**Kick-off: synchronous servo motor with holding brake**

Operators of machine tools, printing lines and gantries need a motor for their heavy axes. They run these machines themselves, and their own fitters repair them. We plan 3,000 motors a year.

**Performance**
- 28 N m continuous from standstill to 3,000 rpm, 100 N m peak, 4,500 rpm top speed at light load.
- With the power off, it holds 22 N m.
- After a power cut it knows its position, whole turns included, without a homing run.
- A belt pulls with 1,500 N at the middle of the shaft end; thrust is 300 N either way. Bearings last 20,000 h at 3,000 rpm.

**What it meets**
- Machine: pilot 130 j6, 4 high; four 14 mm holes on a 215 circle and four M10 threads on a 165 circle, as both patterns are in use.
- Pulley or coupling: plain shaft end 32 k6 x 60, its shoulder level with the mounting face, with an M12 centre thread.
- Drive: 540 to 750 V DC link, 35.6 A continuous, 160 A peak, 24 V for the brake.
- Cables: an eight-contact power plug whose bayonet ring fits a 46 mm receptacle, and a twelve-pole M23 feedback plug. Cable trays differ, so the power plug must be able to leave in any of four directions.

**Surroundings**
- Air up to 40 C, coolant splash, IP65 with both plugs mated.
- At most 375 mm behind the mounting face, 180 above the axis, 115 below it and to each side.
- At most 50 kg; fitters lift it with a hoist.

**Repair**
Anything in the position feedback that ages or runs out must be changeable with the motor on its machine. A damaged power contact must be replaceable singly.

**Our shop**
We build electric motors. Coils are laid and laced by hand, and there will be no automatic winding line. Shaped tools for the end parts must also serve shorter and longer motors of this frame.

---

## What the loads ask

Stations are millimetres behind the mounting face. The belt pulls at −30 and the bearings sit at 21 and 249. The front bearing therefore carries 1,500 × 279/228 = 1,840 N, and the rear one 340 N. The hardest thermal case is 28 N m at 3,000 rpm, when copper and iron both heat the motor. Standstill matters too, because full torque is wanted there without any shaft speed to move air.

## Four choices that fix the layout

| Choice | Taken | Alternative | Why it loses |
|---|---|---|---|
| Poles | eight | four | The 9.5 mm of iron behind the slots carries half a pole's flux, 1.75 mWb, at 1.2 T. Four poles double that to 2.5 T, beyond saturation. |
| Frame | sawn profile between two cast ends | one cast can | One degree of draft over 270 mm is 4.7 mm on the radius, and each motor length needs its own die. |
| Cooling | grooved housing | fan on the shaft | It moves no air at standstill. |
| Brake | beside the front bearing | behind the rotor | Between the bearings, aluminium outgrows the steel shaft by 228 × 11.4e-6 × 85 K = 0.22 mm, most of a 0.3 gap. |

From the front come seal, locating bearing, brake, rotor (68 to 228), floating bearing, resolver and feedback board. The profile's corner channels leave 11 mm round each mounting bolt for its head.

## Torque from 35.6 A

The stator is 165 across and 150 long, with a 112 bore and 36 slots. Each phase has 30 turns in series in two parallel paths. With a winding factor of 0.945 and 3.5 mWb a pole, the constant is 3/√2 × 4 × 30 × 0.945 × 0.0035 = 0.84 N m/A. Staggering the magnets takes 2 %, leaving 0.82, so 35.6 A gives 29 N m. Ten 1.0 mm wires in parallel carry 4.5 A/mm². Each is thin enough to be laid by hand through the 2.4 mm slot mouths. At 4,500 rpm the motor generates 0.82/√3 × 471 = 223 V between phases when hot, and about 250 V with cold, stronger magnets, against 380 V available from a 540 V link.

At 160 A the same constant would give 131 N m. The 100 N m peak leaves a quarter for saturation.

Slots and poles cog every 5 degrees. Five magnet rings, each turned 2 degrees against the last, fall at 0, 2, 4, 1 and 3 degrees of that period and largely cancel it.

## Keeping the rotor whole

A 30 g magnet pulls outward with 0.03 × 0.0525 × 471² = 350 N at top speed. Forty of them load the 0.6 mm aramid band to about 25 MPa, of some 1,000 along its fibres. Over the band, 0.9 mm of air remains.

The sleeve is shrunk 0.08 onto the shaft, with about 125 MPa of pressure. That holds over 7,000 N m without a key to unbalance it.

The stator enters the hot housing wet with epoxy, which sets at 150 C. The housing grips by 0.24 mm cold and, after 0.17 of differential growth, by 0.07 at 110 C. The heat path stays closed.

## Shaft, bearings and brake

The shaft's weakest loaded section is the 31.4 mm grinding relief at the front shoulder: 15 MPa in bending and 16 MPa in torsion at peak. Even tripled for the notch, they combine to about 95 MPa; C45 endures about 200 in reversed bending.

With its share of the rotor's weight, the front bearing sees 1.9 kN. Thrust and the wave spring's 180 N add at most 480 N axially, a quarter of that; with C3 clearance this stays below the third at which it would shorten the life. A 6208, rated about 30 kN, lasts (30/1.9)³ million turns, or 22,000 h at 3,000 rpm. A 6207 at about 26 kN gives only 14,000 h. The 6208 is held axially on both rings and takes the thrust. The rear 6206 slides against a wave spring, and an O-ring stops its outer ring from creeping.

The bought brake closes by permanent magnet. A shim of 0.3 to 1 mm, chosen from the measured rotor, sets its 0.3 gap. Its 1,500 N, less the ring spring's 40, at 38 mm radius needs a friction of 0.40 for 22 N m.

## Pieces, materials, processes

| Piece | Material | Process and what it asks |
|---|---|---|
| Housing | 6063-T6 | extruded, sawn, bored; constant section |
| Flange, rear shield, rear cover, connector base and lid | A380 | die-cast with draft; joints and seats machined |
| Laminations | M400-50A, 0.5 mm | stamped, insulated |
| Shaft | C45 | turned, seats ground; reliefs at shoulders |
| Rotor sleeve | S355 | turned from hollow bar |
| End rings | stainless 304 | turned; non-magnetic |
| Brake hub | C45 | turned, keyway broached, bore ground |
| Magnet spacers | PPS-GF40 | moulded |
| Slot wedges | PPS-GF40 | cut from strip |
| Receptacle shell | brass C360 | turned, nickel-plated |
| Contact insert | PBT-GF30 | moulded |
| Feedback board | FR4 | etched, populated |
| Gaskets | silicone foam | die-cut |
| Plates | 5052-H32 | laser-cut |

Casting dies and moulds suit 3,000 a year, and the end castings fit every housing length. Magnets, bearings, brake, resolver, contacts and seals are bought.

## Feedback in a hot room

A resolver is only iron and copper, so it tolerates the place behind the rear bearing, estimated at 105 C. The board counts turns from a lithium cell while the drive is off. The cell is a 130 C type, and the winding thermistor trips at 140 C to protect it as well as the coils.

## Leads and the turning connector

Three 6 mm² leads rise from the rear winding head through an 18 mm hole. The connector's screws form a square about that hole, with four earth threads round it, so it can face four ways. The brake leads run forward past the stator in a duct of the housing. The earth pin makes contact first. Its lug sits on bare metal under its own screw.

## Assembly and repair

1. Wind, varnish and bake the stator; shrink and bond it into the housing.
2. Build, magnetise and balance the rotor.
3. Fit bearing, shim and brake to the flange, then press in the rotor.
4. Guide this group into the stator on a fixture, plugging in the brake 45 mm short of home. Tighten eight M8 screws.
5. Fit the rear shield, then resolver, cell, board and cover.
6. Fit the connector; crimp the contacts above its open base and snap them in.

Four screws open the rear cover with the motor mounted. A release sleeve frees any single power contact. The shaft seal comes out from the front once the motor is off the machine.

## Check against the brief

| Target | Verdict |
|---|---|
| 28 N m to 3,000 rpm | to be tested in 40 C air: 29 N m is only 4 % over, on estimated flux and before drag, so a shortfall means a longer stack; winding estimated at 132 C |
| 100 N m peak | to be tested for saturation |
| 4,500 rpm | to be tested: voltage and band stress suffice; heat at light load is open |
| Hold 22 N m | to be tested hot: friction of 0.40; if it slips, a larger brake |
| Belt pull, thrust | met on strength; the front bearing's seat in the flange loosens by about 0.06 mm when hot, so its clamping by the brake body is to be worked out hot and tested; failing that, the seat needs an O-ring like the rear one |
| 20,000 h | fatigue life 22,000 h, and 20,000 needs a 6208 rated 29.2 kN or more; grease life near 110 C to be tested |
| Machine, shaft and plug interfaces | machine and shaft met: 130 x 4, circles of 215 and 165, 32 x 60, M12; the 46 mm receptacle's ramps and pin pattern must be checked against the plug's drawing |
| 750 V link | winding insulation to be surge-tested |
| Position after power cut | open: the board's counting circuit isn't in the model yet; cell life to be tested |
| Four plug directions | met: screws and earth threads repeat every 90 degrees |
| Size | met: 337 of 375 behind, 163 of 180 above, 100 below and 101 to each side of 115 |
| 50 kg, hoist | met: 43.5 kg, four M8 lifting eyes for 140 kg each, upright |
| IP65 | to be tested; every joint has a seal, but if coolant swells the silicone foam, it must become fluorosilicone |
| Feedback and contact repair | met; the cell is changed with the drive on, or the turn count is lost. That puts a fitter's hands in a motor that can start, so the repair instructions must first have any hanging axis propped and the phases locked off at the drive, with only the feedback supply left on |
| Hand-laid coils, tools for other lengths | met: 1.09 mm over enamel passes the 2.4 mm mouths; no end casting depends on the length |

The brake holds less than the motor's continuous torque, so a gantry's hanging axis that needs more than 22 N m would drop when the power fails. The rating plate, blank in the model, and the manual would therefore limit hanging loads to 16 N m at the shaft. The brake holds that even if its friction falls from 0.40 to 16 / (1,460 × 0.038) = 0.29. The buyer must be asked whether that is enough for gantries; if not, the brake must grow.

Two repairs stay open until the operators say whether their fitters can manage them. A burnt winding means a new housing with its stator, because the two are bonded. A new rotor or front bearing needs its shim measured again.

design.py (build123d, millimetres) builds the pieces and their assembly, and ends with product, the parts list, where each made piece names the folder of its shop programs. Its other words: bodies: what moves as one, the first standing still; joins: how the copies of a body hold; joints: a tree, each at 0 in the pose drawn; holds_by: the pair that keeps a setting, or hand, or load; stops: copies that meet at the end of a range; cables: drawn only; order: each copy with the way it comes from, and how far; show: about six seconds of the product at work; stands: false if it is held, hung or bolted down; mounted: what a wall, door or bench holds; bends: pressed aside as the other moves; yearly: how many are made in a year; spec: the ratings, loads, sizes and flows of such a product; drives: what moves each axis; tools: tool points with their payload. Part 1 of 3:

FILE: design.py
"""An eight-pole synchronous servo motor with holding brake and resolver.

Pieces on the motor's axis have z along the shaft, from the mounting face rearward, and y up.
A "station" is such a z.
"""
import functools
import math

from build123d import *


AXIS_HEIGHT = 100  # the lower lifting eyes are the lowest points
STOCK = 0.5  # machining stock on the die castings
TAP_DRILL = {3: 2.5, 4: 3.3, 5: 4.2, 6: 5, 8: 6.8, 10: 8.5, 12: 10.2}
PITCH = {3: 0.5, 4: 0.7, 5: 0.8, 6: 1, 8: 1.25, 10: 1.5, 12: 1.75}
CLEARANCE = {3: 3.4, 4: 4.5, 6: 6.6, 8: 9}
GASKET, GASKET_RECESS = 1.5, 1  # self-adhesive closed-cell foam, and the recess whose rim stops it at a third's squeeze
LEAD_IN = 0.5

# Flange: the bolt circle of IEC 60072 FF215, with the tapped circle of 165 and the pilot of 130 j6 of FT165
FLANGE, FLANGE_T, FLANGE_CLIP, FLANGE_CORNER_R = 192, 18, 21, 8
PILOT_D, PILOT_H, PILOT_RIM_D = 130, 4, 123
MOUNT_PCD, MOUNT_D = 215, 14
INNER_PCD, INNER_THREAD, INNER_DEPTH = 165, 10, 13
RECESS_D, RECESS_DEPTH = 110, 5
JAW_LAND_W, JAW_LAND_ANGLES = 20, (0, 120, 240)
SEAL_HUB_D, SEAL_Z = 60, 1.5
EJECTOR_PCD, EJECTOR_D, BOSS_CORE_D = 87, 7, 5
BOSS_CORE_DEPTH = 9  # blind, so that no oil gets in
RING_POCKET_R, RING_POCKET_DEPTH, RIB_W = (65.7, 84), 14, 6
RING_POCKET_FLANK = ((50, 45.5), (68, 50))
RIB_BOSS_PCD, RIB_BOSS_D, RIB_BOSS_Z = 146, 9, 1.5
SCREW_POCKET_DEPTH = 10
SCREW_POCKET = [(65.5, 88.5, 2), (33.5, 88.5, 1.8), (33.5, 84, 1.8), (49, 75.5, 5), (53, 69.3, 5), (65.5, 69.3, 7)]
TIE_A, TIE_B, TIE_THREAD, TIE_LENGTH = 57, 77.5, 8, 25
FLANGE_WEB_Z, FLANGE_HOLLOW_D, BEARING_HUB_D, TROUGH = 10, 124, 92, (58, 7)
BACK_POCKET_R, BACK_POCKET_WALL, BACK_POCKET_SPAN, BACK_POCKET_Z = 88, 3, 31, 7
BACK_CORES = [(70, 87.5, 7, 11.5), (66, 66, 7, 11.5), (51, 51, 6, 11.5), (58, 68.5, 4, 5.5)]  # x, y, diameter, depth
FLANGE_RIB_W, FLANGE_RIB_Z, BRAKE_BOSS_D = 4, 24, 12

# Spigots of both shields, each with an O-ring 168 x 2
REGISTER_D, SPIGOT_PLAY, SPIGOT_L, SPIGOT_BORE = 172, 0.07, 8, 162
ORING_CORD, ORING_GROOVE_D, ORING_GROOVE_W, ORING_LAND = 2, 168.8, 2.7, 2.5

# Housing profile
HOUSING, HOUSING_END = 191, 288
CHANNEL, CHANNEL_R = 64, 14
GROOVES, GROOVE_W = (38, 49, 58.5), 5.5
GROOVE_DEPTH = 7
RAW_BORE, REGISTER_L = 162, 9
DUCT_W, DUCT_R, DUCT_CORNER = 7, 84, 1.5  # way for the brake leads; it stays 2 inside the O-rings' seats
TIE_DEPTH = 20
EYE_X, EYE_FRONT, EYE_REAR, EYE_SPOT_D, EYE_THREAD = 83, 79, 173, 22, 8
EYE_DEPTH = 15
EYES = [(-1, 1, EYE_FRONT, 22), (1, 1, EYE_REAR, 45), (-1, -1, EYE_REAR, 12)]  # side, above or below, station, turn of the ring
EYES += [(1, -1, EYE_FRONT, 0)]

# Stator: 36 slots, two layers, span 4
STATOR_D, STATOR_BORE, STACK_Z, STACK_L = 165, 112, 73, 150
# A bonded shrink fit: the stack goes into the hot housing wet with heat-conducting epoxy, which sets at 150 C in the 0.15 of play that the
# fit has then. So the housing grips by 0.24 when cold and still by 0.07 at 110 C, with 3 MPa, and the heat's way out never opens.
STATOR_FIT = 0.09
LAMINATION = 0.5  # over its insulating coat and its glue; sheets are counted to the stack's length, whose rear end is free
SLOTS, COIL_SPAN = 36, 4
SLOT_MOUTH, SLOT_R, SLOT_W, SLOT_CORNER = 2.4, (57, 73), (4.8, 7.5), 1.5  # 81 mm2 inside the insulation: 50 wires of 1.09 fill 73 %
STACK_NOTCH_DEPTH = 1  # it clocks the sheets and the stack, and lies under the brake leads
FILM, LINER_OVER, LINER_LAP = 0.25, 3, 3  # the liner's flaps close over the coils, one on the other
WEDGE_T, WEDGE_W = 0.5, 4.6
SEPARATOR_R, SEPARATOR_LEG, PAPER_R = 65.9, 2.5, 65.6  # between the layers, in the slots and in the heads
COIL_LAYERS = ((58.1, 65.5), (66.2, 72.7))
COIL_STRAIGHT, COIL_SLANT, COIL_KNUCKLE, COIL_FLARE = 6, 16, 6, 3.5
PHASE_COILS = (0, 1, 5)  # of every nine
JUMPER_R, JUMPER, JUMPER_GAP = {"U": 64, "V": 68.6, "W": 73.2}, 3.5, 1.5
LACING_W, LACING_T = 8, 0.5
THERMISTOR, THERMISTOR_ANGLE = (5, 3, 7), 120  # tied between two coils of U
STAR_SPLICE, STAR_ANGLES = (5, 12, 8), (250, 70)  # one for each parallel path, on its last coil of U

# Rotor: 8 poles in 5 staggered rings; 3.5 mWb a pole
POLES, MAGNET_RINGS, MAGNET_STAGGER = 8, 5, 2
MAGNET_BORE, MAGNET_T, MAGNET_L, MAGNET_ARC, GLUE_GAP = 101, 4, 28.5, 38, 0.05  # each end row keeps 0.75 from its end ring
SPACER_BORE, SPACER_WALL, SPACER_TOOTH_L, SPACER_TOOTH_ARC = 101.3, 3, 4, 6.7
SLEEVE_STEP_D, SLEEVE_STEP = 90, 5
END_RING_LIP, END_RING_LIP_D, BAND_T, BAND_OVER = 4, 100, 0.6, 7
PUTTY_T, PUTTY_W, PUTTY_ARCS = 3, 3.5, (57, 10)  # a dab inside each lip, sized and placed on the balancing machine to ISO 21940 G2.5
HUB_KEY, KEY_SEAT, KEY_TOP, KEYWAY_PLAY = (6, 6, 14), 3.5, 2.8, 0.04  # DIN 6885 A, and its depths in shaft and brake hub

# Shaft: plain end 32 k6 x 60, centre hole DIN 332 DS M12
SHAFT_END_D, SHAFT_END_L, CENTRE_THREAD, CENTRE_DEPTH, CENTRE_MOUTH_D = 32, 60, 12, 28, 16
FRONT_BEARING, FRONT_BEARING_Z = (40, 80, 18), 12  # 6208
REAR_BEARING, REAR_BEARING_Z = (30, 62, 16), 241  # 6206
BEARING_FIT, FLOAT_PLAY, HUB_FIT, RING_FIT = 0.012, 0.02, 0.04, 0.08
SLEEVE_FIT = 0.08  # shrunk on; it grips with 127 MPa and needs no key, so the rotor is round
FRONT_SEAT_FIT = 0.02  # N6 in the aluminium flange
CREEP_CORD, CREEP_GROOVE_D, CREEP_GROOVE_W = 1.5, 64.4, 2  # an O-ring keeps the floating bearing's outer ring from turning
HUB_SEAT_D, SLEEVE_SEAT_D, COLLAR_D, COLLAR_L, ABUTMENT_D, NECK_D = 47, 50, 58, 6, 37, 24
CIRCLIP_T, CIRCLIP_W, CIRCLIP_GROOVE_D, CIRCLIP_GROOVE_W = 1.75, 4.7, 37.5, 1.85  # AV 40, which passes the seal's stop when spread
RELIEF_W, RELIEF_DEPTH = 2, 0.3  # grinding reliefs
SEAL_D, SEAL_W = 52, 7
SEAL_FIT, SEAL_STOP_D, BEARING_STOP_D = 0.25, 50.5, 72
TAIL_THREAD, TAIL_DEPTH = 6, 15

# Permanent-magnet brake, drawn released. Its magnet lies between the yoke, which is the outer pole, and the inner pole, and drives
# 1.3 mWb through the armature: 1,500 N at radius 38, 22 N m. The coil turns that flux aside, across the bypass gap.
BRAKE_PCD = 97
BRAKE_THREAD, BRAKE_THREAD_DEPTH = 6, 12
BRAKE_SPIGOT, BRAKE_FLANGE_D, BRAKE_FLANGE_T, BRAKE_D, BRAKE_BORE, BRAKE_L = 2, 108, 6, 86, 52, 25.5
YOKE_FLOOR, BRAKE_MAGNET_D, BRAKE_MAGNET_T, BYPASS_GAP = 5, 76, 2, 0.3
OUTER_POLE_BORE, INNER_POLE, POLE_NECK_D, POLE_FOOT_T, POLE_CONE = 79, (66, 74), 62, 3, (14, 19.5)
BRAKE_LEAD_HOLE, BRAKE_LEAD_Z, BRAKE_LEAD_ANGLE = 4.5, 12.5, 120
BRAKE_GAP, ARMATURE_BORE, ARMATURE_T, ARMATURE_SPRING_T, ARMATURE_PCD, ARMATURE_THREAD = 0.3, 64, 5, 0.7, 75, 4
ARMATURE_RIVET, ARMATURE_HEAD_ROOM = (4, 7, 1.5), 8  # shank, head, head's height; the holes for rivet and screw heads
HUB_D, HUB_L, HUB_FLANGE_T = 60, 16, 6
# The yoke bears through this shim on the bearing's outer ring, and stands clear of its bosses, so that its screws clamp that ring.
SHIM = (63, 79.8, 0.5)  # DIN 988 63 x 80; chosen from 0.3 to 1 by the finished rotor's size from shoulder to armature, it sets the gap
BRAKE_SOCKET, BRAKE_SOCKET_X, BRAKE_SOCKET_EAR = (17, 7, 8.5), 5, (8, 2)  # its body, its mouth's place and its ear
BRAKE_PLUG_NOSE, BRAKE_PLUG_GRIP, BRAKE_PLUG_WALL = 9, 5, 1

# Rear shield and cover
RIM_T, WALL_TOP, LUG_TOP = 3.5, 307, 298
WALL_OUTLINE = [(64, 74, 4), (64, 66, 4), (70, 60, 4)]
WALL_INSIDE = [(54, 69, 1.5), (54, 64, 3), (59, 64, 3), (65, 58, 3)]
COVER_SCREW, COVER_THREAD, COVER_T, COVER_WALL = (59.5, 69.5), 4, 4, 3
COVER_RECESS = [(56.2, 72.6, 1.5), (56.2, 66.2, 2.5), (61.8, 66.2, 2.5), (68.6, 59.4, 2.5)]  # it passes inside the screws
GASKET_PLAY, COVER_GASKET_W = 0.2, 3.3
COVER_DEPTH, SMALL_DEPTH, LUG_SPOT_D, SHIELD_CORE_D = 9.5, 8, 14, 7
CROWN, CROWN_R, CROWN_H = (100, 114), 14, 6
WAVE_SPRING_H, SHIELD_BORE, REAR_HUB_D, REAR_HUB_Z = 3, 49.5, 70, 239
DISH_Z, DISH_WALL, DISH_D = 263, 4, (116, 124)
RESOLVER_D, RESOLVER_L, RESOLVER_BORE, RESOLVER_ROTOR_D, RESOLVER_ROTOR_L = 52.4, 22, 17, 32, 19  # size 21
CLAMP_PCD, CLAMP_ANGLES, CLAMP_HEEL, CLAMP_T, SMALL_THREAD = 60, (30, 150, 270), 2, 3, 3
BOARD, BOARD_T, BOARD_Y, BOARD_Z, BOARD_HOLES = (96, 36), 1.6, -30, 293, (84, 24)
HEADERS = {"Drive": (8, 0), "Resolver": (6, -24), "Cell": (2, 20)}  # JST PH pattern: poles, place along the board
HEADER_Y, HEADER_DEPTH, HEADER_H = 14, 7.6, 4.8
CELL_D, CELL_L, CELL_Y, CELL_LIFT = 14.5, 25, 45, 11.5  # IEC size 1/2 AA
CELL_PAD_D, CELL_PAD_H = 12, 1.5
SOCKET_Y, SOCKET_HOLE, SOCKET_SCREWS, SOCKET_FLANGE, SOCKET_FLANGE_T = 35, 20, 22.6, 28, 2.5  # M23 flange socket

# Power connector: y along the motor from the middle of its foot, z up from the foot
FOOT, FOOT_STATION = 49, 254
FOOT_SCREWS, FOOT_THREAD = 24.6, 4  # square about the lead hole, like the four earth threads, so that the connector can face four ways
FOOT_PILOT_D, FOOT_PILOT_H, FOOT_RECESS_D, FOOT_RECESS = 47, 0.5, 47.2, 0.4  # machined and left bare on both sides: they earth the connector
SPLIT_ANGLE, SPLIT_START = 41, 4.5
NOSE_Y, NECK_Z, BARREL_Z = 47, 23, 42
FOOT_T, BASE_WALL, NOSE_WALL = 5, 4.5, 8
FOOT_RING, SHELL_RING, FACE_CORD = 41, 37, 1.5  # bores and cord of the O-rings under foot and receptacle
GLAND_DEPTH, GLAND_W, SHELL_GLAND_D = 1.15, 2, 40.2
LEAD_HOLE_D, EARTH_R, LUG_TURN = 18, 14.5, 27
EARTH_SPOT_D, EARTH_SPOT_DEPTH = 9, 0.3  # bare metal under the earth lug
LID_SEAT, LID_TOP, LID_WALL = 8, 68, 2.5
HOOD, HOOD_W, HOOD_DRAFT = [(-23.8, 15), (-22.8, 55, 1), (-11, 66, 1), (37, 67)], 35.6, 3.3
HOOD_FIELD = (24, 4, 0.4)  # sunk into the hood's facet
LID_SCREW_X, LID_SCREW_UP, LID_BOSS_D = 20.5, 40, 8
SHELL_D, SHELL_L = 46, 33
SHELL_THREAD, SHELL_PITCH, SHELL_BORE, SHELL_MOUTH, INSERT_Z = 36, 1.5, 30, 37, 2
BAYONET_STARTS, BAYONET_LEAD, BAYONET_W, BAYONET_DEPTH, BAYONET_Z, BAYONET_ANGLE = 3, 18, 2.5, 1.5, 22, 25
DETENT_D, DETENT_LIFT, DETENT_POINT = 3.5, 0.15, 118  # the plug's seal draws each pin of its ring 0.5 into this pocket at the ramp's end

# Receptacle: z along the barrel, x up. One keyway, over the earth pin, runs from the mouth to the insulator's seat: it clocks the
# insulator, and takes the plug's key before any pin touches.
MOUTH_KEY_W, MOUTH_KEY_R, KEY_RELIEF_D, KEY_RELIEF_W = 4, 20, 40.4, 1.5
INSERT_D, INSERT_T, INSERT_KEY_L, INSERT_PLAY = SHELL_MOUTH - 0.25, 3, 6, 0.2
# Each contact lies in a tube of its own. From a phase to a signal contact: 6.4 through air, over 12 along the plastic.
INSERT_BACK, INSERT_FRONT, TUBE_WALL, TUBE_DRAFT, LAND_Z = 12, 7, 1.2, 0.5, 1
CONTACT_NECK, CONTACT_BARB, CONTACT_CLIP_L, CONTACT_CLIP_T, CONTACT_PLAY, RELEASE_ROOM = 0.3, 1.2, 4, 0.15, 0.2, 0.6
CRIMP_END, CRIMP_DEPTH, PIN_TIP, EARTH_LEAD = -7, 7, 27, 2  # the earth pin makes first
POWER_PCD, POWER_PIN, POWER_CRIMP = 22, 3.6, 5
SIGNAL_ROWS, SIGNAL_PITCH, SIGNAL_PIN, SIGNAL_CRIMP = (3, -2), 4.6, 1.5, 2.6  # in the middle, set toward the earth pin, so that the pattern fits one way
SNAP_RING_T, SNAP_RING_W, SNAP_RING_GAP, SNAP_GROOVE_D = 1.5, 2.3, 10, 38.2  # SB 37

# Plates on the right side: length, height, thickness; station and height of the middle
RATING_PLATE, RATING_AT = (76, 41, 0.8), (69.5, 6)
TAG, TAG_AT, TAG_RIVETS, RIVET_D, RIVET_L = (12.5, 52, 1.5), (10.7, 9), 40, 2, 5

# Stations that follow from the sizes above
HOUSING_L = HOUSING_END - FLANGE_T
STACK_END = STACK_Z + STACK_L
SLEEVE_Z, SLEEVE_END = STACK_Z - SLEEVE_STEP, STACK_END + SLEEVE_STEP
SHOULDER_Z = FRONT_BEARING_Z + FRONT_BEARING[2]
BRAKE_Z, BRAKE_FACE = SHOULDER_Z + SHIM[2], SHOULDER_Z + BRAKE_SPIGOT
ARMATURE_Z = BRAKE_Z + BRAKE_L + BRAKE_GAP
CREEP_Z = REAR_BEARING_Z + REAR_BEARING[2] / 2
SPRING_Z = REAR_BEARING_Z + REAR_BEARING[2]
RIM_Z = HOUSING_END + RIM_T
DISH_FLOOR = DISH_Z + DISH_WALL
CLAMP_Z = DISH_Z + RESOLVER_L - CLAMP_HEEL
RESOLVER_ROTOR_Z = DISH_Z + (RESOLVER_L - RESOLVER_ROTOR_L) / 2
SHAFT_TAIL = RESOLVER_ROTOR_Z + RESOLVER_ROTOR_L - 0.5
CLIP_Z = DISH_FLOOR + CELL_PAD_H
HUB_Z = SLEEVE_Z - HUB_L
HEAD_L = COIL_STRAIGHT + COIL_SLANT + COIL_KNUCKLE
SLEEVE_D, MAGNET_D = MAGNET_BORE - 2 * GLUE_GAP, MAGNET_BORE + 2 * MAGNET_T
MAGNET_PITCH = STACK_L / MAGNET_RINGS
SPACER_T = MAGNET_PITCH - MAGNET_L
HUB_KEY_Z = HUB_Z + HUB_L / 2
SPLIT_L = (NOSE_Y + FOOT / 2) / math.cos(math.radians(SPLIT_ANGLE))

# The shaft from its end rearward: diameter, station where that step ends
SHAFT_STEPS = [
    (SHAFT_END_D + BEARING_FIT, 0), (FRONT_BEARING[0] + BEARING_FIT, SHOULDER_Z), (HUB_SEAT_D + HUB_FIT, SLEEVE_Z),
    (SLEEVE_SEAT_D + SLEEVE_FIT, SLEEVE_END), (COLLAR_D, SLEEVE_END + COLLAR_L), (ABUTMENT_D, REAR_BEARING_Z),
    (REAR_BEARING[0] + BEARING_FIT, SPRING_Z), (NECK_D, RESOLVER_ROTOR_Z), (RESOLVER_BORE - FLOAT_PLAY, SHAFT_TAIL)]
SHAFT_RELIEFS = [(0, -RELIEF_W), (1, SHOULDER_Z - RELIEF_W), (3, SLEEVE_END - RELIEF_W), (6, REAR_BEARING_Z), (8, RESOLVER_ROTOR_Z)]  # step, station


def polar(r, angle):
    return r * math.cos(math.radians(angle)), r * math.sin(math.radians(angle))


def circle_of(pcd, count, start=0):
    return [polar(pcd / 2, start + 360 * k / count) for k in range(count)]


def corners_of(x, y):
    return [(x, y), (-x, y), (-x, -y), (x, -y)]


def at_corners(x, y):
    """A place mirrored about both axes and both diagonals."""
    return corners_of(x, y) + (corners_of(y, x) if x != y else [])


def slope(length, angle):
    return length * math.tan(math.radians(angle))


TIE_FRONT = at_corners(TIE_A, TIE_B)
TIE_REAR = corners_of(TIE_B, TIE_A)
RIVETS = [(0, -TAG_RIVETS / 2), (0, TAG_RIVETS / 2)]
BOARD_SCREWS = [(x, BOARD_Y + y) for x, y in corners_of(BOARD_HOLES[0] / 2, BOARD_HOLES[1] / 2)]
CLAMP_SCREWS = [polar(CLAMP_PCD / 2, a) for a in CLAMP_ANGLES]
SOCKET_SCREW_PLACES = [(x, SOCKET_Y + y) for x, y in corners_of(SOCKET_SCREWS / 2, SOCKET_SCREWS / 2)]
FOOT_SCREW_PLACES = corners_of(FOOT_SCREWS / 2, FOOT_SCREWS / 2)
LID_SCREWS = [(-LID_SCREW_X, LID_SCREW_UP), (LID_SCREW_X, LID_SCREW_UP)]
EARTH_THREADS, EARTH_PLACE = circle_of(2 * EARTH_R, 4), (0, -EARTH_R)
BRAKE_SOCKET_SCREW = (0, RIB_BOSS_PCD / 2)
ARMATURE_SCREWS, ARMATURE_RIVETS = circle_of(ARMATURE_PCD, 3, 60), circle_of(ARMATURE_PCD, 3)
POWER_PINS, SIGNAL_PINS = circle_of(POWER_PCD, 4), [(x, side * SIGNAL_PITCH / 2) for x in SIGNAL_ROWS for side in (1, -1)]

# The connector's castings have z = 0 in their slanting joint face, and y up the slope.
SPLIT = Plane((0, -FOOT / 2, SPLIT_START), x_dir=(1, 0, 0), z_dir=(0, -math.sin(math.radians(SPLIT_ANGLE)), math.cos(math.radians(SPLIT_ANGLE))))
FOOT_PLANE = Plane(SPLIT.location.inverse())
NOSE_PLANE = Plane(FOOT_PLANE.location * Plane((0, NOSE_Y, BARREL_Z), x_dir=(-1, 0, 0), z_dir=(0, 1, 0)).location)
SIDE_PLANE = Plane(FOOT_PLANE.location * Plane.YZ.location)


def split_height(y, above=0.0):
    """Height over the foot of the connector's joint face, or of a plane above it."""
    return SPLIT_START + slope(y + FOOT / 2, SPLIT_ANGLE) + above / math.cos(math.radians(SPLIT_ANGLE))


def split_reach(z, above=0.0):
    return (z - split_height(0, above)) / slope(1, SPLIT_ANGLE)


def outline(points, plane=Plane.XY):
    """A sketch through corners (x, y), or (x, y, radius) where they are rounded."""
    if sum(a[0] * b[1] - a[1] * b[0] for a, b in zip(points, points[1:] + points[:1])) < 0:
        points = points[::-1]
    corners, rounds = [Vector(*p[:2]) for p in points], []
    for k, corner in enumerate(corners):
        radius = points[k][2] if len(points[k]) > 2 else 0
        back, ahead = (corners[k - 1] - corner).normalized(), (corners[(k + 1) % len(corners)] - corner).normalized()
        half = math.radians(back.get_angle(ahead)) / 2
        leg = radius / math.tan(half)
        rounds.append([corner + back * leg, corner + (back + ahead).normalized() * (radius / math.sin(half) - radius), corner + ahead * leg] if radius else [corner])
    edges = []
    for this, following in zip(rounds, rounds[1:] + rounds[:1]):
        edges += [Edge.make_three_point_arc(*this)] if len(this) > 1 else []
        edges += [Edge.make_line(this[-1], following[0])]
    with BuildSketch(plane, mode=Mode.PRIVATE) as sketch:
        add(Face(Wire(edges)))
    return sketch.sketch


def turned(points, mode=Mode.ADD):
    """Revolves a section of (radius, z) corners about z."""
    revolve(outline(points, Plane.XZ), axis=Axis.Z, mode=mode)


def ring(bore, outside, z0, z1, mode=Mode.ADD):
    turned([(bore / 2, z0), (outside / 2, z0), (outside / 2, z1), (bore / 2, z1)], mode)


def pegs(places, d, z0, z1, draft=0, mode=Mode.ADD, plane=Plane.XY):
    """Round bosses or cored holes, d across at z0, narrowing toward z1."""
    with BuildSketch(plane.offset(z0), mode=Mode.PRIVATE) as sketch:
        with Locations(*places):
            Circle(d / 2)
    extrude(sketch.sketch, amount=z1 - z0, taper=draft, mode=mode)


def sector(bore, outside, z0, z1, arc, middle=0):
    """A part of a ring, arc degrees long about the angle middle."""
    section = [(bore / 2, z0), (outside / 2, z0), (outside / 2, z1), (bore / 2, z1)]
    revolve(outline(section, Plane.XZ.rotated((0, 0, middle - arc / 2))), axis=Axis.Z, revolution_arc=arc)


def holes(places, d, z0, z1, plane=Plane.XY):
    pegs(places, d, z0, z1, mode=Mode.SUBTRACT, plane=plane)


def drill_depth(thread, depth):
    return depth + 2 * PITCH[thread]


def tapped(places, thread, z, depth, plane=Plane.XY):
    """Blind tapped holes from z; depth is negative toward -z."""
    holes(places, thread, z, z + depth, plane)
    holes(places, TAP_DRILL[thread], z, z + math.copysign(drill_depth(thread, abs(depth)), depth), plane)


def at(z):
    return Plane.XY.offset(z)


def four_sides(side):
    """Repeats the corners of one side a quarter turn apart."""
    points = []
    for _ in range(4):
        points += side
        side = [(-y, x, r) for x, y, r in side]
    return points


def four_corners(corner):
    """Mirrors the corners of one quarter about both axes."""
    half = corner + [(x, -y, r) for x, y, r in corner[::-1]]
    return half + [(-x, y, r) for x, y, r in half[::-1]]


def housing_outline(grooves=GROOVES):
    out, root, edge = HOUSING / 2, HOUSING / 2 - GROOVE_DEPTH, 0.8
    side = [(out, -CHANNEL, edge)]
    for middle in sorted([*grooves, *(-g for g in grooves)]):
        a, b = middle - GROOVE_W / 2, middle + GROOVE_W / 2
        side += [(out, a, edge), (root, a, 2), (root, b, 2), (out, b, edge)]
    return four_sides(side + [(out, CHANNEL, edge), (CHANNEL, CHANNEL, CHANNEL_R)])


def spigot_cut(face, way):
    """What the lathe takes off round a spigot that stands on this face; way is +1 rearward."""
    r, root = (REGISTER_D - SPIGOT_PLAY) / 2, ORING_GROOVE_D / 2
    section = [(FLANGE, 0), (r, 0), (r, ORING_LAND), (root, ORING_LAND), (root, ORING_LAND + ORING_GROOVE_W), (r, ORING_LAND + ORING_GROOVE_W),
               (r, SPIGOT_L - 1), (r - LEAD_IN, SPIGOT_L), (SPIGOT_BORE / 2 - 2, SPIGOT_L), (SPIGOT_BORE / 2 - 2, SPIGOT_L + 1), (FLANGE, SPIGOT_L + 1)]
    return [(radius, face + way * z) for radius, z in section]


def spigot_cast(face, way):
    r = REGISTER_D / 2 + STOCK
    section = [(SPIGOT_BORE / 2 - 0.5, STOCK), (r + 0.25, STOCK), (r, SPIGOT_L + STOCK), (SPIGOT_BORE / 2, SPIGOT_L + STOCK)]
    return [(radius, face + way * z) for radius, z in section]


# ---------------------------------------------------------------- flange

@functools.cache
def flange_casting():
    back, front, hub_top = FLANGE_T + STOCK, -STOCK, BRAKE_FACE + STOCK
    half, flat = FLANGE / 2, FLANGE / 2 - FLANGE_CLIP
    with BuildPart() as casting:
        extrude(outline(four_sides([(half, -flat, FLANGE_CORNER_R), (half, flat, FLANGE_CORNER_R)]), at(back)), amount=front - back, taper=1)
        turned([(0, front), (PILOT_D / 2 + STOCK, front), (PILOT_D / 2 + 0.35, front - PILOT_H), (0, front - PILOT_H)])
        turned(spigot_cast(FLANGE_T, 1))

        # Dished recess inside the pilot, with three upright lands for the chuck jaws
        turned([(0, -PILOT_H - 1), (PILOT_RIM_D / 2, -PILOT_H - 1), (PILOT_RIM_D / 2, -PILOT_H), (RECESS_D / 2, RECESS_DEPTH, 2),
                (SEAL_HUB_D / 2 + 1.5, RECESS_DEPTH, 1), (SEAL_HUB_D / 2, SEAL_Z, 1), (0, SEAL_Z)], Mode.SUBTRACT)
        with BuildSketch(at(-PILOT_H + 0.5)):
            Circle(PILOT_RIM_D / 2 - 0.5)
            with BuildSketch(mode=Mode.INTERSECT):
                for angle in JAW_LAND_ANGLES:
                    with Locations(polar(PILOT_RIM_D / 2, angle)):
                        Rectangle(JAW_LAND_W, JAW_LAND_W, rotation=angle)
        extrude(amount=PILOT_H - 0.5 + RECESS_DEPTH, taper=3, mode=Mode.SUBTRACT)
        pegs(circle_of(EJECTOR_PCD, 4, 45), EJECTOR_D, RECESS_DEPTH, RECESS_DEPTH + 0.3, 10, Mode.SUBTRACT)

        # Eight pockets between the ribs, and eight for the screw heads
        (x0, y0), (x1, y1) = RING_POCKET_FLANK
        with BuildSketch(mode=Mode.PRIVATE) as pocket:
            Circle(RING_POCKET_R[1])
            Circle(RING_POCKET_R[0], mode=Mode.SUBTRACT)
            Polygon((RIB_W, RIB_W / 2), (half, RIB_W / 2), (2 * x1 - x0, 2 * y1 - y0), (2 * x0 - x1, 2 * y0 - y1), align=None, mode=Mode.INTERSECT)
            fillet(pocket.vertices(), 2)
        for sketch, depth in ((pocket.sketch, RING_POCKET_DEPTH), (outline(SCREW_POCKET), SCREW_POCKET_DEPTH)):
            core = Solid.extrude(at(front) * sketch.face(), (0, 0, depth - front))
            core = core.draft(core.faces().filter_by(Plane.XY, reverse=True), at(front), 3)
            core = core.fillet(0.8, core.edges().group_by(Axis.Z)[-1])
            with PolarLocations(0, 4):
                add([core, core.mirror(Plane((0, 0, 0), z_dir=(1, -1, 0)))], mode=Mode.SUBTRACT)
        pegs(circle_of(RIB_BOSS_PCD, 4), RIB_BOSS_D + 0.6, RING_POCKET_DEPTH, RIB_BOSS_Z, 2)

        # Inside: bearing hub, brake bosses and ribs
        turned([(0, FLANGE_WEB_Z), (TROUGH[0] - 1, FLANGE_WEB_Z, 1), (*TROUGH, 1), (FLANGE_HOLLOW_D / 2, TROUGH[1], 1), (FLANGE_HOLLOW_D / 2 + 0.6, back), (0, back)], Mode.SUBTRACT)
        pegs([(0, 0)], BEARING_HUB_D + 1.5, FLANGE_WEB_Z, hub_top, 2)
        pegs(circle_of(BRAKE_PCD, 4), BRAKE_BOSS_D + 1, FLANGE_WEB_Z, hub_top, 1.5)
        with BuildSketch(at(TROUGH[1])):
            with PolarLocations((BEARING_HUB_D + SPIGOT_BORE) / 4, 8, 22.5):
                Rectangle((SPIGOT_BORE - BEARING_HUB_D) / 2 + 4, FLANGE_RIB_W + 1)
            Circle(FLANGE_HOLLOW_D / 2 + 2, mode=Mode.INTERSECT)
        extrude(amount=back - TROUGH[1], taper=2)
        with BuildSketch(at(back)):
            with PolarLocations((BEARING_HUB_D + SPIGOT_BORE) / 4, 8, 22.5):
                Rectangle((SPIGOT_BORE - BEARING_HUB_D) / 2 + 4, FLANGE_RIB_W)
        extrude(amount=FLANGE_RIB_Z - back, taper=2)

        # The rim and the corners are cored out from behind.
        with BuildSketch(at(back)) as pockets:
            for turn in (0, 90):
                Rectangle(FLANGE - 2 * BACK_POCKET_WALL, 2 * BACK_POCKET_SPAN, rotation=turn)
            Circle(BACK_POCKET_R, mode=Mode.SUBTRACT)
            fillet(pockets.vertices(), 1.5)
        extrude(amount=BACK_POCKET_Z - back, taper=3, mode=Mode.SUBTRACT)
        for x, y, d, depth in BACK_CORES:
            pegs(at_corners(x, y), d, back, back - depth, 3, Mode.SUBTRACT)

        # Cored bores
        seat = FRONT_BEARING[1] / 2
        turned([(0, SEAL_Z), (SEAL_D / 2 - STOCK, SEAL_Z), (SEAL_STOP_D / 2 - STOCK, FLANGE_WEB_Z), (BEARING_STOP_D / 2 - STOCK, FLANGE_WEB_Z),
                (BEARING_STOP_D / 2 - 0.3, FRONT_BEARING_Z + STOCK), (seat - 1, FRONT_BEARING_Z + STOCK), (seat - 0.25, hub_top), (0, hub_top)], Mode.SUBTRACT)
        pegs(circle_of(MOUNT_PCD, 4, 45), MOUNT_D - 0.5, front, back, 2.2, Mode.SUBTRACT)
        pegs(circle_of(INNER_PCD, 4, 45), TAP_DRILL[INNER_THREAD] - 0.2, front, drill_depth(INNER_THREAD, INNER_DEPTH), 2.4, Mode.SUBTRACT)
        pegs(TIE_FRONT, CLEARANCE[TIE_THREAD] - 0.5, back, SCREW_POCKET_DEPTH, 3, Mode.SUBTRACT)
        pegs(circle_of(BRAKE_PCD, 4), TAP_DRILL[BRAKE_THREAD] - 0.4, hub_top, hub_top - drill_depth(BRAKE_THREAD, BRAKE_THREAD_DEPTH), 2.6, Mode.SUBTRACT)
        pegs(circle_of(BRAKE_PCD, 4), BOSS_CORE_D, RECESS_DEPTH, RECESS_DEPTH + BOSS_CORE_DEPTH, 2.6, Mode.SUBTRACT)
    return casting.part


FLANGE_FRONT_BORE = [(SEAL_D / 2 + LEAD_IN, SEAL_Z), (SEAL_D / 2, SEAL_Z + LEAD_IN), (SEAL_D / 2, SEAL_Z + SEAL_W), (SEAL_STOP_D / 2, SEAL_Z + SEAL_W), (SEAL_STOP_D / 2, FLANGE_WEB_Z)]
FRONT_SEAT_R = (FRONT_BEARING[1] - FRONT_SEAT_FIT) / 2
FLANGE_REAR_BORE = [(FRONT_SEAT_R + LEAD_IN, BRAKE_FACE), (FRONT_SEAT_R, BRAKE_FACE - LEAD_IN), (FRONT_SEAT_R, FRONT_BEARING_Z), (BEARING_STOP_D / 2 - 1, FRONT_BEARING_Z)]
RIVET_PLANE = Plane((-FLANGE / 2, TAG_AT[1], TAG_AT[0]), x_dir=(0, 0, 1), z_dir=(-1, 0, 0))
TAG_SEAT = 0.6  # the edge under the tag is milled flat


def make_flange():
    with BuildPart() as flange:
        add(flange_casting())
        pilot = PILOT_D / 2
        turned([(FLANGE, 0), (pilot, 0), (pilot, LEAD_IN - PILOT_H), (pilot - LEAD_IN, -PILOT_H), (0, -PILOT_H), (0, -PILOT_H - 1), (FLANGE, -PILOT_H - 1)], Mode.SUBTRACT)
        turned(spigot_cut(FLANGE_T, 1), Mode.SUBTRACT)
        turned([(0, SEAL_Z), *FLANGE_FRONT_BORE, (0, FLANGE_WEB_Z)], Mode.SUBTRACT)
        turned([(0, BRAKE_FACE + 1), (FLANGE_HOLLOW_D / 2, BRAKE_FACE + 1), (FLANGE_HOLLOW_D / 2, BRAKE_FACE), *FLANGE_REAR_BORE, (0, FRONT_BEARING_Z)], Mode.SUBTRACT)
        holes(circle_of(MOUNT_PCD, 4, 45), MOUNT_D, 0, FLANGE_T)
        holes(TIE_FRONT, CLEARANCE[TIE_THREAD], SCREW_POCKET_DEPTH, FLANGE_T)
        tapped(circle_of(INNER_PCD, 4, 45), INNER_THREAD, 0, INNER_DEPTH)
        tapped(circle_of(BRAKE_PCD, 4), BRAKE_THREAD, BRAKE_FACE, -BRAKE_THREAD_DEPTH)
        tapped([BRAKE_SOCKET_SCREW], SMALL_THREAD, FLANGE_T + STOCK, -SMALL_DEPTH)
        with BuildSketch(RIVET_PLANE):
            Rectangle(2 * FLANGE_T, TAG[1] + 2)
        extrude(amount=-TAG_SEAT, mode=Mode.SUBTRACT)
        holes(RIVETS, RIVET_D, 0, -RIVET_L, RIVET_PLANE)
    return flange.part


# ---------------------------------------------------------------- housing

FOOT_SEAT = Plane((0, HOUSING / 2 - FOOT_RECESS, FOOT_STATION), x_dir=(-1, 0, 0), z_dir=(0, 1, 0))
FOOT_DEPTH = 9
HOUSING_FRONT_BORE = [(REGISTER_D / 2 + LEAD_IN, FLANGE_T), (REGISTER_D / 2, FLANGE_T + 2 * LEAD_IN), (REGISTER_D / 2, FLANGE_T + REGISTER_L), (RAW_BORE / 2 - 1, FLANGE_T + REGISTER_L)]
HOUSING_REAR_BORE = [(REGISTER_D / 2 + LEAD_IN, HOUSING_END), (REGISTER_D / 2, HOUSING_END - 2 * LEAD_IN), (REGISTER_D / 2, HOUSING_END - REGISTER_L),
                     (STATOR_D / 2 + LEAD_IN, HOUSING_END - REGISTER_L), (STATOR_D / 2, HOUSING_END - REGISTER_L - 1), (STATOR_D / 2, STACK_Z), (RAW_BORE / 2 - 1, STACK_Z)]


def eye_seat(side, level, station):
    return Plane((side * EYE_X, level * CHANNEL, station), x_dir=(-1, 0, 0), z_dir=(0, level, 0))


def housing_void():
    with BuildSketch(mode=Mode.PRIVATE) as void:
        Circle(RAW_BORE / 2)
        RectangleRounded(DUCT_W, DUCT_R, DUCT_CORNER, align=(Align.CENTER, Align.MIN))
    return void.sketch


def make_housing():
    with BuildPart() as housing:
        extrude(outline(housing_outline(), at(FLANGE_T)), amount=HOUSING_L)
        extrude(at(FLANGE_T) * housing_void(), amount=HOUSING_L, mode=Mode.SUBTRACT)
        for bore in (HOUSING_FRONT_BORE, HOUSING_REAR_BORE):
            turned([(0, bore[0][1]), *bore, (0, bore[-1][1])], Mode.SUBTRACT)
        tapped(TIE_FRONT, TIE_THREAD, FLANGE_T, TIE_DEPTH)
        tapped(TIE_REAR, TIE_THREAD, HOUSING_END, -TIE_DEPTH)
        for level in (1, -1):
            places = [(-side * EYE_X, level * station) for side, above, station, _ in EYES if above == level]
            holes(places, EYE_SPOT_D, 0, CHANNEL_R, eye_seat(0, level, 0))
            tapped(places, EYE_THREAD, 0, -EYE_DEPTH, eye_seat(0, level, 0))
        holes([(0, 0)], FOOT_RECESS_D, 0, FOOT_RECESS, FOOT_SEAT)
        holes([(0, 0)], LEAD_HOLE_D, 0, -20, FOOT_SEAT)
        holes(EARTH_THREADS, FOOT_THREAD, 0, -20, FOOT_SEAT)
        tapped(FOOT_SCREW_PLACES, FOOT_THREAD, 0, -FOOT_DEPTH, FOOT_SEAT)
    return housing.part


# ---------------------------------------------------------------- stator

def slot_half_width(r):
    return (SLOT_W[0] + (SLOT_W[1] - SLOT_W[0]) * (r - SLOT_R[0]) / (SLOT_R[1] - SLOT_R[0])) / 2


def slot_outline():
    side = [(STATOR_BORE / 2 - 1, SLOT_MOUTH / 2, 0), (SLOT_R[0], SLOT_MOUTH / 2, 0), (SLOT_R[0], SLOT_W[0] / 2, 0), (SLOT_R[1], SLOT_W[1] / 2, SLOT_CORNER)]
    return [(x, -y, r) for x, y, r in side] + side[::-1]


def stack_notch():
    half, floor, top = DUCT_W / 2, STATOR_D / 2 - STACK_NOTCH_DEPTH, STATOR_D / 2 + 1
    return [(-half, floor, 0.3), (half, floor, 0.3), (half, top, 0), (-half, top, 0)]


def make_stator_lamination():
    slot, notch = outline(slot_outline()), outline(stack_notch())
    with BuildPart() as lamination:
        with BuildSketch():
            Circle((STATOR_D + STATOR_FIT) / 2)
            Circle(STATOR_BORE / 2, mode=Mode.SUBTRACT)
            add(notch, mode=Mode.SUBTRACT)
            with PolarLocations(0, SLOTS):
                add(slot, mode=Mode.SUBTRACT)
        extrude(amount=LAMINATION)
    return lamination.part


def liner_path(inside=0.0):
    """The liner's outer face, or a line so far inside it: from the edge of one flap round the slot to the edge of the other."""
    first, second, root = SLOT_R[0] + WEDGE_T + inside, SLOT_R[0] + WEDGE_T + 1.2 * FILM + inside, SLOT_R[1] - inside
    corners = ((first, -1, 2 * FILM), (root, -1, SLOT_CORNER), (root, 1, SLOT_CORNER), (second, 1, 2 * FILM))
    return [(first, LINER_LAP / 2, 0), *[(r, side * (slot_half_width(r) - inside), bend - inside) for r, side, bend in corners], (second, -LINER_LAP / 2, 0)]


def separator_path(inside=0.0):
    """The separator's outer face, or a line so far inside it: its legs lie on the liner, beside the outer layer."""
    back, tip = SEPARATOR_R + inside, SEPARATOR_R + SEPARATOR_LEG
    return [(r, side * (slot_half_width(r) - FILM - inside), bend) for r, side, bend in ((tip, 1, 0), (back, 1, 2 * FILM - inside), (back, -1, 2 * FILM - inside), (tip, -1, 0))]


LINER_L, SEPARATOR_L = STACK_L + 2 * LINER_OVER, STACK_L + 2 * COIL_STRAIGHT


def folded_film(path, length):
    with BuildPart() as film:
        extrude(outline(path() + path(FILM)[::-1]), amount=length)
    return film.part


def make_slot_liner():
    return folded_film(liner_path, LINER_L)


def make_layer_separator():
    return folded_film(separator_path, SEPARATOR_L)


def make_slot_wedge():
    with BuildPart() as wedge:
        Box(LINER_L, WEDGE_W, WEDGE_T, align=(Align.CENTER, Align.CENTER, Align.MIN))
    return wedge.part


def coil_section(r0, r1):
    w0, w1 = slot_half_width(r0) - 2 * FILM - 0.15, slot_half_width(r1 - 1) - FILM - 0.05
    return [(r0, -w0), (r1 - 1, -w1), (r1, 1 - w1), (r1, w1 - 1), (r1 - 1, w1), (r0, w0)]


KNUCKLE_W, KNUCKLE_R = SLOT_W[1] - 2 * FILM, (COIL_LAYERS[0][0] + COIL_FLARE, COIL_LAYERS[1][1] + COIL_FLARE)
COIL_LEAN, COIL_BEND = 180 * COIL_SPAN / SLOTS, COIL_STRAIGHT + COIL_SLANT


@functools.cache
def coil():
    """Five turns of five 1.0 wires, drawn as one bundle: in through an inner layer, back through an outer one."""
    lean, bend = COIL_LEAN, COIL_BEND
    inner, outer = KNUCKLE_R
    with BuildPart() as bundle:
        for layer, angle in zip(COIL_LAYERS, (-lean, lean)):
            stations = ((-bend, 0, COIL_FLARE), (-COIL_STRAIGHT, angle, 0), (STACK_L + COIL_STRAIGHT, angle, 0), (STACK_L + bend, 0, COIL_FLARE))
            loft([outline([(r + flare, w) for r, w in coil_section(*layer)], at(z).rotated((0, 0, turn))) for z, turn, flare in stations], ruled=True)
        for z, way in ((-bend, -1), (STACK_L + bend, 1)):
            top = z + way * COIL_KNUCKLE
            extrude(outline([(inner, z), (outer, z), (outer, top, 2), (inner, top, 2)], Plane.XZ), amount=KNUCKLE_W / 2, both=True)
    return bundle.part


def phase_winding(phase):
    """Twelve coils in two parallel paths."""
    angles = [(k + COIL_SPAN / 2) * 360 / SLOTS for k in range(SLOTS) if k % 9 in PHASE_COILS]
    r, z = JUMPER_R[phase], STACK_L + HEAD_L
    with BuildPart() as winding:
        with Locations(*[Rot(0, 0, a) for a in angles]):
            add(coil())
        # The sleeved jumpers from coil to coil are drawn as one ring
        pegs([polar(r, a) for a in angles], JUMPER - 0.5, z - 1, z + JUMPER_GAP + 1)
        turned([(r + x, z + JUMPER_GAP + JUMPER / 2 + y, 1) for x, y in corners_of(JUMPER / 2, JUMPER / 2)])
    return winding.part


def make_winding_u():
    return phase_winding("U")


def make_winding_v():
    return phase_winding("V")


def make_winding_w():
    return phase_winding("W")


@functools.cache
def phase_paper():
    """The sheets of one head, drawn as one: a collar between the layers, which laps the separators by 3, and a flap wherever two phases lie side by side."""
    def waist(r, share):
        return math.hypot(*(a + share * (b - a) for a, b in zip(polar(r, COIL_LEAN), (r + COIL_FLARE, 0))))

    def collar_face(r):
        return [(r, LINER_OVER), *[(waist(r, k / 4), COIL_STRAIGHT + COIL_SLANT * k / 4) for k in range(5)]]

    def strip(r0, r1):
        return [(r0, -FILM / 2), (r1, -FILM / 2), (r1, FILM / 2), (r0, FILM / 2)]

    inner, outer = COIL_LAYERS[0][0] + 0.5, COIL_LAYERS[1][1]
    with BuildPart(mode=Mode.PRIVATE) as flap:
        for r0, r1, angle in ((inner, PAPER_R + 0.5 * FILM, -COIL_LEAN), (PAPER_R + 0.7 * FILM, outer, COIL_LEAN)):
            stations = ((COIL_STRAIGHT - 1, angle, 0), (COIL_STRAIGHT, angle, 0), (COIL_BEND, 0, COIL_FLARE))
            loft([outline(strip(r0 + flare, r1 + flare), at(z).rotated((0, 0, turn))) for z, turn, flare in stations], ruled=True)
        extrude(outline(strip(inner + COIL_FLARE, outer + COIL_FLARE), at(COIL_BEND)), amount=COIL_KNUCKLE)
    borders = [k for k in range(SLOTS) if not any((k - turn) % 9 in PHASE_COILS and (k + 1 - turn) % 9 in PHASE_COILS for turn in (0, 3, 6))]
    with BuildPart(mode=Mode.PRIVATE) as paper:
        turned(collar_face(PAPER_R) + collar_face(PAPER_R + FILM)[::-1])
        with Locations(*[Rot(0, 0, (k + 0.5 + COIL_SPAN / 2) * 360 / SLOTS) for k in borders]):
            add(flap.part)
    return paper.part


def make_rear_phase_paper():
    with BuildPart() as paper:
        add(phase_paper())
    return paper.part


def make_front_phase_paper():
    with BuildPart() as paper:
        add(phase_paper())
        mirror(about=Plane.XY, mode=Mode.REPLACE)
    return paper.part


LACING_R = math.hypot(KNUCKLE_R[1], KNUCKLE_W / 2)


def make_lacing_tape():
    with BuildPart() as tape:  # laced round every coil, drawn as a plain band
        ring(2 * LACING_R, 2 * (LACING_R + LACING_T), -LACING_W / 2, LACING_W / 2)
    return tape.part


def make_thermistor():
    with BuildPart() as sensor:
        Box(*THERMISTOR, align=(Align.MAX, Align.MAX, Align.MIN))
        fillet(sensor.edges().filter_by(Axis.X).group_by(Axis.Y)[0], 1)
    return sensor.part


def make_star_splice():
    with BuildPart() as splice:
        Box(*STAR_SPLICE, align=(Align.MAX, Align.CENTER, Align.MIN))
        fillet(splice.edges().filter_by(Axis.Y).group_by(Axis.X)[0], 1.5)
    return splice.part


# ---------------------------------------------------------------- rotor

def shaft_outline(stock=0.0):
    """The shaft's outside from its end rearward; stock is left on the steps that are ground."""
    points, start = [], -SHAFT_END_L
    sizes = [0] + [d for d, _ in SHAFT_STEPS] + [0]
    for k, (d, end) in enumerate(SHAFT_STEPS):
        r, edge = d / 2 + (stock if k in GROUND_STEPS else 0), 1 if k == 0 else LEAD_IN
        points += [(d / 2 - edge, start), (r, start + r - d / 2 + edge)] if sizes[k] < d else [(r, start)]
        points += [(r, end - r + d / 2 - LEAD_IN), (d / 2 - LEAD_IN, end)] if sizes[k + 2] < d else [(r, end)]
        start = end
    return points


GROUND_STEPS = (0, 1, 2, 3, 6, 8)
SHAFT_GROOVES = [(SHAFT_STEPS[k][0] - 2 * RELIEF_DEPTH, z, RELIEF_W) for k, z in [*SHAFT_RELIEFS, (2, SLEEVE_Z - RELIEF_W)]]
SHAFT_GROOVES += [(CIRCLIP_GROOVE_D, FRONT_BEARING_Z - CIRCLIP_GROOVE_W, CIRCLIP_GROOVE_W)]
KEY_FLOOR = Plane((0, HUB_SEAT_D / 2 - KEY_SEAT, HUB_KEY_Z), x_dir=(0, 0, 1), z_dir=(0, 1, 0))
TAIL_MOUTH_D = 8

def make_shaft():
    with BuildPart() as shaft:
        turned([(0, -SHAFT_END_L), *shaft_outline(), (0, SHAFT_TAIL)])
        for d, z, width in SHAFT_GROOVES:
            ring(d, COLLAR_D, z, z + width, Mode.SUBTRACT)
        with BuildSketch(KEY_FLOOR):
            SlotOverall(HUB_KEY[2], HUB_KEY[0])
        extrude(amount=HUB_KEY[1], mode=Mode.SUBTRACT)
        for thread, mouth, z, depth in ((CENTRE_THREAD, CENTRE_MOUTH_D, -SHAFT_END_L, CENTRE_DEPTH), (TAIL_THREAD, TAIL_MOUTH_D, SHAFT_TAIL, -TAIL_DEPTH)):
            tapped([(0, 0)], thread, z, depth)
            turned([(0, z), (mouth / 2, z), (0, z + math.copysign(slope(mouth / 2, 60), depth))], Mode.SUBTRACT)
    return shaft.part


def make_hub_key():
    with BuildPart() as key:
        with BuildSketch():
            SlotOverall(HUB_KEY[2], HUB_KEY[0])
        extrude(amount=HUB_KEY[1])
    return key.part


def chamfered_bore(d, z0, z1):
    return [(d / 2 + LEAD_IN, z1), (d / 2, z1 - LEAD_IN), (d / 2, z0 + LEAD_IN), (d / 2 + LEAD_IN, z0)]


SLEEVE_L = SLEEVE_END - SLEEVE_Z
SLEEVE_END_PROFILE = [((SLEEVE_STEP_D + RING_FIT) / 2 - LEAD_IN, 0), ((SLEEVE_STEP_D + RING_FIT) / 2, LEAD_IN), ((SLEEVE_STEP_D + RING_FIT) / 2, SLEEVE_STEP), (SLEEVE_D / 2, SLEEVE_STEP)]


def make_rotor_sleeve():
    with BuildPart() as sleeve:
        turned([*SLEEVE_END_PROFILE, *[(r, SLEEVE_L - z) for r, z in SLEEVE_END_PROFILE[::-1]], *chamfered_bore(SLEEVE_SEAT_D, 0, SLEEVE_L)])
    return sleeve.part


END_RING_L = SLEEVE_STEP + END_RING_LIP
END_RING_BORE = [(END_RING_LIP_D / 2, END_RING_L), (END_RING_LIP_D / 2, SLEEVE_STEP), (SLEEVE_STEP_D / 2, SLEEVE_STEP), (SLEEVE_STEP_D / 2, LEAD_IN), (SLEEVE_STEP_D / 2 + LEAD_IN, 0)]


def make_end_ring():
    with BuildPart() as end_ring:
        turned([(MAGNET_D / 2, 0), (MAGNET_D / 2, END_RING_L - LEAD_IN), (MAGNET_D / 2 - LEAD_IN, END_RING_L), *END_RING_BORE])
    return end_ring.part


def balancing_putty(arc):
    with BuildPart() as putty:
        sector(END_RING_LIP_D - 2 * PUTTY_T, END_RING_LIP_D, SLEEVE_STEP, SLEEVE_STEP + PUTTY_W, arc)
    return putty.part


def make_front_putty():
    return balancing_putty(PUTTY_ARCS[0])


def make_rear_putty():
    return balancing_putty(PUTTY_ARCS[1])


def make_magnet():
    with BuildPart() as magnet:
        sector(MAGNET_BORE, MAGNET_D, 0, MAGNET_L, MAGNET_ARC)
    return magnet.part


def make_magnet_spacer():
    """It lies between two rows of magnets; its teeth stand in the gaps of both, and set their pitch and their stagger."""
    outside = SPACER_BORE + 2 * SPACER_WALL
    half = slope(SPACER_BORE / 2, SPACER_TOOTH_ARC / 2)
    with BuildPart() as spacer:
        ring(SPACER_BORE, outside, 0, SPACER_T)
        for z, way in ((0, -1), (SPACER_T, 1)):
            with BuildSketch(at(z)):
                with PolarLocations(SPACER_BORE / 2, POLES, way * MAGNET_STAGGER / 2):
                    Rectangle(4 * SPACER_WALL, 2 * half)
                Circle(outside / 2 - 0.1, mode=Mode.INTERSECT)
                Circle(SPACER_BORE / 2 + 0.1, mode=Mode.SUBTRACT)
            extrude(amount=way * SPACER_TOOTH_L, taper=1.5)
    return spacer.part


def make_magnet_band():
    with BuildPart() as band:
        ring(MAGNET_D, MAGNET_D + 2 * BAND_T, -BAND_OVER, STACK_L + BAND_OVER)
    return band.part


# ---------------------------------------------------------------- bearings and seals

def bearing_ring(size, outer):
    """One ring of a shielded deep-groove bearing; the outer one carries the shields and the row of balls, drawn as one bead."""
    bore, outside, width = size[0] / 2, size[1] / 2, size[2]
    inner_land, outer_land = bore + 0.3 * (outside - bore), outside - 0.25 * (outside - bore)
    race = [(inner_land, 0.25 * width), (inner_land - 2, 0.4 * width), (inner_land - 2, 0.6 * width), (inner_land, 0.75 * width)]
    with BuildPart() as bearing:
        if outer:
            balls = [(r + 0.02, z) for r, z in [(inner_land, 0.6), *race, (inner_land, width - 0.6)]]
            turned([(outer_land, 0.6), (outer_land, 0), (outside, 0, 1), (outside, width, 1), (outer_land, width), (outer_land, width - 0.6), *balls[::-1]])
        else:
            turned([(bore, 0, 1), (inner_land, 0), *race, (inner_land, width), (bore, width, 1)])
    return bearing.part


def make_front_bearing_inner():
    return bearing_ring(FRONT_BEARING, False)


def make_front_bearing_outer():
    return bearing_ring(FRONT_BEARING, True)


def make_rear_bearing_inner():
    return bearing_ring(REAR_BEARING, False)


def make_rear_bearing_outer():
    return bearing_ring(REAR_BEARING, True)


def make_circlip():
    """An inverted ring: round outside, with its lugs pointing inward."""
    r = CIRCLIP_GROOVE_D / 2
    with BuildPart() as circlip:
        with BuildSketch():
            Circle(r + CIRCLIP_W)
            with Locations((0, 1.2)):
                Circle(r + 1.2, mode=Mode.SUBTRACT)
            with Locations((-4.5, r + 1.8), (4.5, r + 1.8)):
                Circle(2.25)
                Circle(1.25, mode=Mode.SUBTRACT)
            Rectangle(5, 2 * r, align=(Align.CENTER, Align.MIN), mode=Mode.SUBTRACT)
        extrude(amount=CIRCLIP_T)
    return circlip.part


def make_wave_spring():
    """Four waves, 4.5 high when free; drawn as fitted, 0.2 into the bearing that it presses."""
    strip, waves, count = 0.6, 4, 48
    rise = (WAVE_SPRING_H + 0.2 - strip) / 2
    rims = [Edge.make_spline([Vector(*polar(r, 360 * k / count), rise * (1 + math.cos(2 * math.pi * waves * k / count))) for k in range(count)], periodic=True)
            for r in (REAR_BEARING[1] / 2 - 5, REAR_BEARING[1] / 2 - 0.5)]
    with BuildPart() as spring:
        add(Solid.extrude(Face.make_surface_from_curves(*rims), (0, 0, strip)))
    return spring.part


def make_shaft_seal():
    lip, out = FRONT_BEARING[0] / 2, (SEAL_D + SEAL_FIT) / 2
    with BuildPart() as seal:
        turned([(out, 0, 0.4), (out, SEAL_W), (out - 1.5, SEAL_W), (out - 1.5, 2), (lip + 1.8, 2), (lip + 2.2, SEAL_W - 1), (lip + 0.6, SEAL_W - 1), (lip - 0.3, SEAL_W - 2.2),
                (lip + 0.6, 2.5), (lip + 0.1, 0.3), (lip + 2.2, 0.3), (lip + 2.6, 0.9), (lip + 3.4, 0.9), (lip + 3.8, 0)])
    return seal.part


def o_ring(bore, cord):
    with BuildPart() as torus:
        Torus((bore + cord) / 2, cord / 2)
    return torus.part


def make_shield_o_ring():
    return o_ring(ORING_GROOVE_D, ORING_CORD)


def make_bearing_o_ring():
    return o_ring(REAR_BEARING[1], CREEP_CORD)


def make_foot_o_ring():
    return o_ring(FOOT_RING, FACE_CORD)


def make_shell_o_ring():
    return o_ring(SHELL_RING, FACE_CORD)


# ---------------------------------------------------------------- brake

POLE_FOOT_Z = YOKE_FLOOR + BRAKE_MAGNET_T
POLE_BACK = [(POLE_NECK_D / 2, POLE_FOOT_Z + POLE_FOOT_T), (POLE_NECK_D / 2, POLE_CONE[0]), (INNER_POLE[1] / 2, POLE_CONE[1])]  # where the coil lies on it
BRAKE_LEAD_PLANE = Plane((0, 0, BRAKE_LEAD_Z), x_dir=(0, 0, 1), z_dir=(*polar(1, BRAKE_LEAD_ANGLE), 0))


def make_brake_yoke():
    with BuildPart() as yoke:
        spigot, back = FRONT_SEAT_R - 0.02, BRAKE_SPIGOT + BRAKE_FLANGE_T
        turned([(BEARING_STOP_D / 2, 0), (spigot - 0.3, 0), (spigot, 0.3), (spigot, BRAKE_SPIGOT), (BRAKE_FLANGE_D / 2, BRAKE_SPIGOT), (BRAKE_FLANGE_D / 2, back),
                (BRAKE_D / 2, back), (BRAKE_D / 2, BRAKE_L), (OUTER_POLE_BORE / 2, BRAKE_L), (OUTER_POLE_BORE / 2, YOKE_FLOOR), (BRAKE_BORE / 2, YOKE_FLOOR),
                (BRAKE_BORE / 2, 1), (BEARING_STOP_D / 2, 1)])
        holes(circle_of(BRAKE_PCD, 4), CLEARANCE[BRAKE_THREAD], 0, back)
        holes([(0, 0)], BRAKE_LEAD_HOLE, POLE_NECK_D / 2, BRAKE_D / 2, BRAKE_LEAD_PLANE)
    return yoke.part


def make_brake_magnet():
    with BuildPart() as magnet:  # magnetised along the axis
        ring(BRAKE_BORE, BRAKE_MAGNET_D, YOKE_FLOOR, POLE_FOOT_Z)
    return magnet.part


def make_brake_inner_pole():
    foot = OUTER_POLE_BORE / 2 - BYPASS_GAP
    with BuildPart() as pole:
        turned([(BRAKE_BORE / 2, POLE_FOOT_Z), (foot, POLE_FOOT_Z), (foot, POLE_FOOT_Z + POLE_FOOT_T), *POLE_BACK, (INNER_POLE[1] / 2, BRAKE_L), (INNER_POLE[0] / 2, BRAKE_L),
                (INNER_POLE[0] / 2, POLE_CONE[1] + 1.5), (BRAKE_BORE / 2, POLE_CONE[0] + 1)])
    return pole.part


def make_brake_coil():
    with BuildPart() as brake_coil:
        turned([*POLE_BACK, (INNER_POLE[1] / 2, BRAKE_L - 2), (OUTER_POLE_BORE / 2, BRAKE_L - 2), (OUTER_POLE_BORE / 2, POLE_BACK[0][1])])
    return brake_coil.part
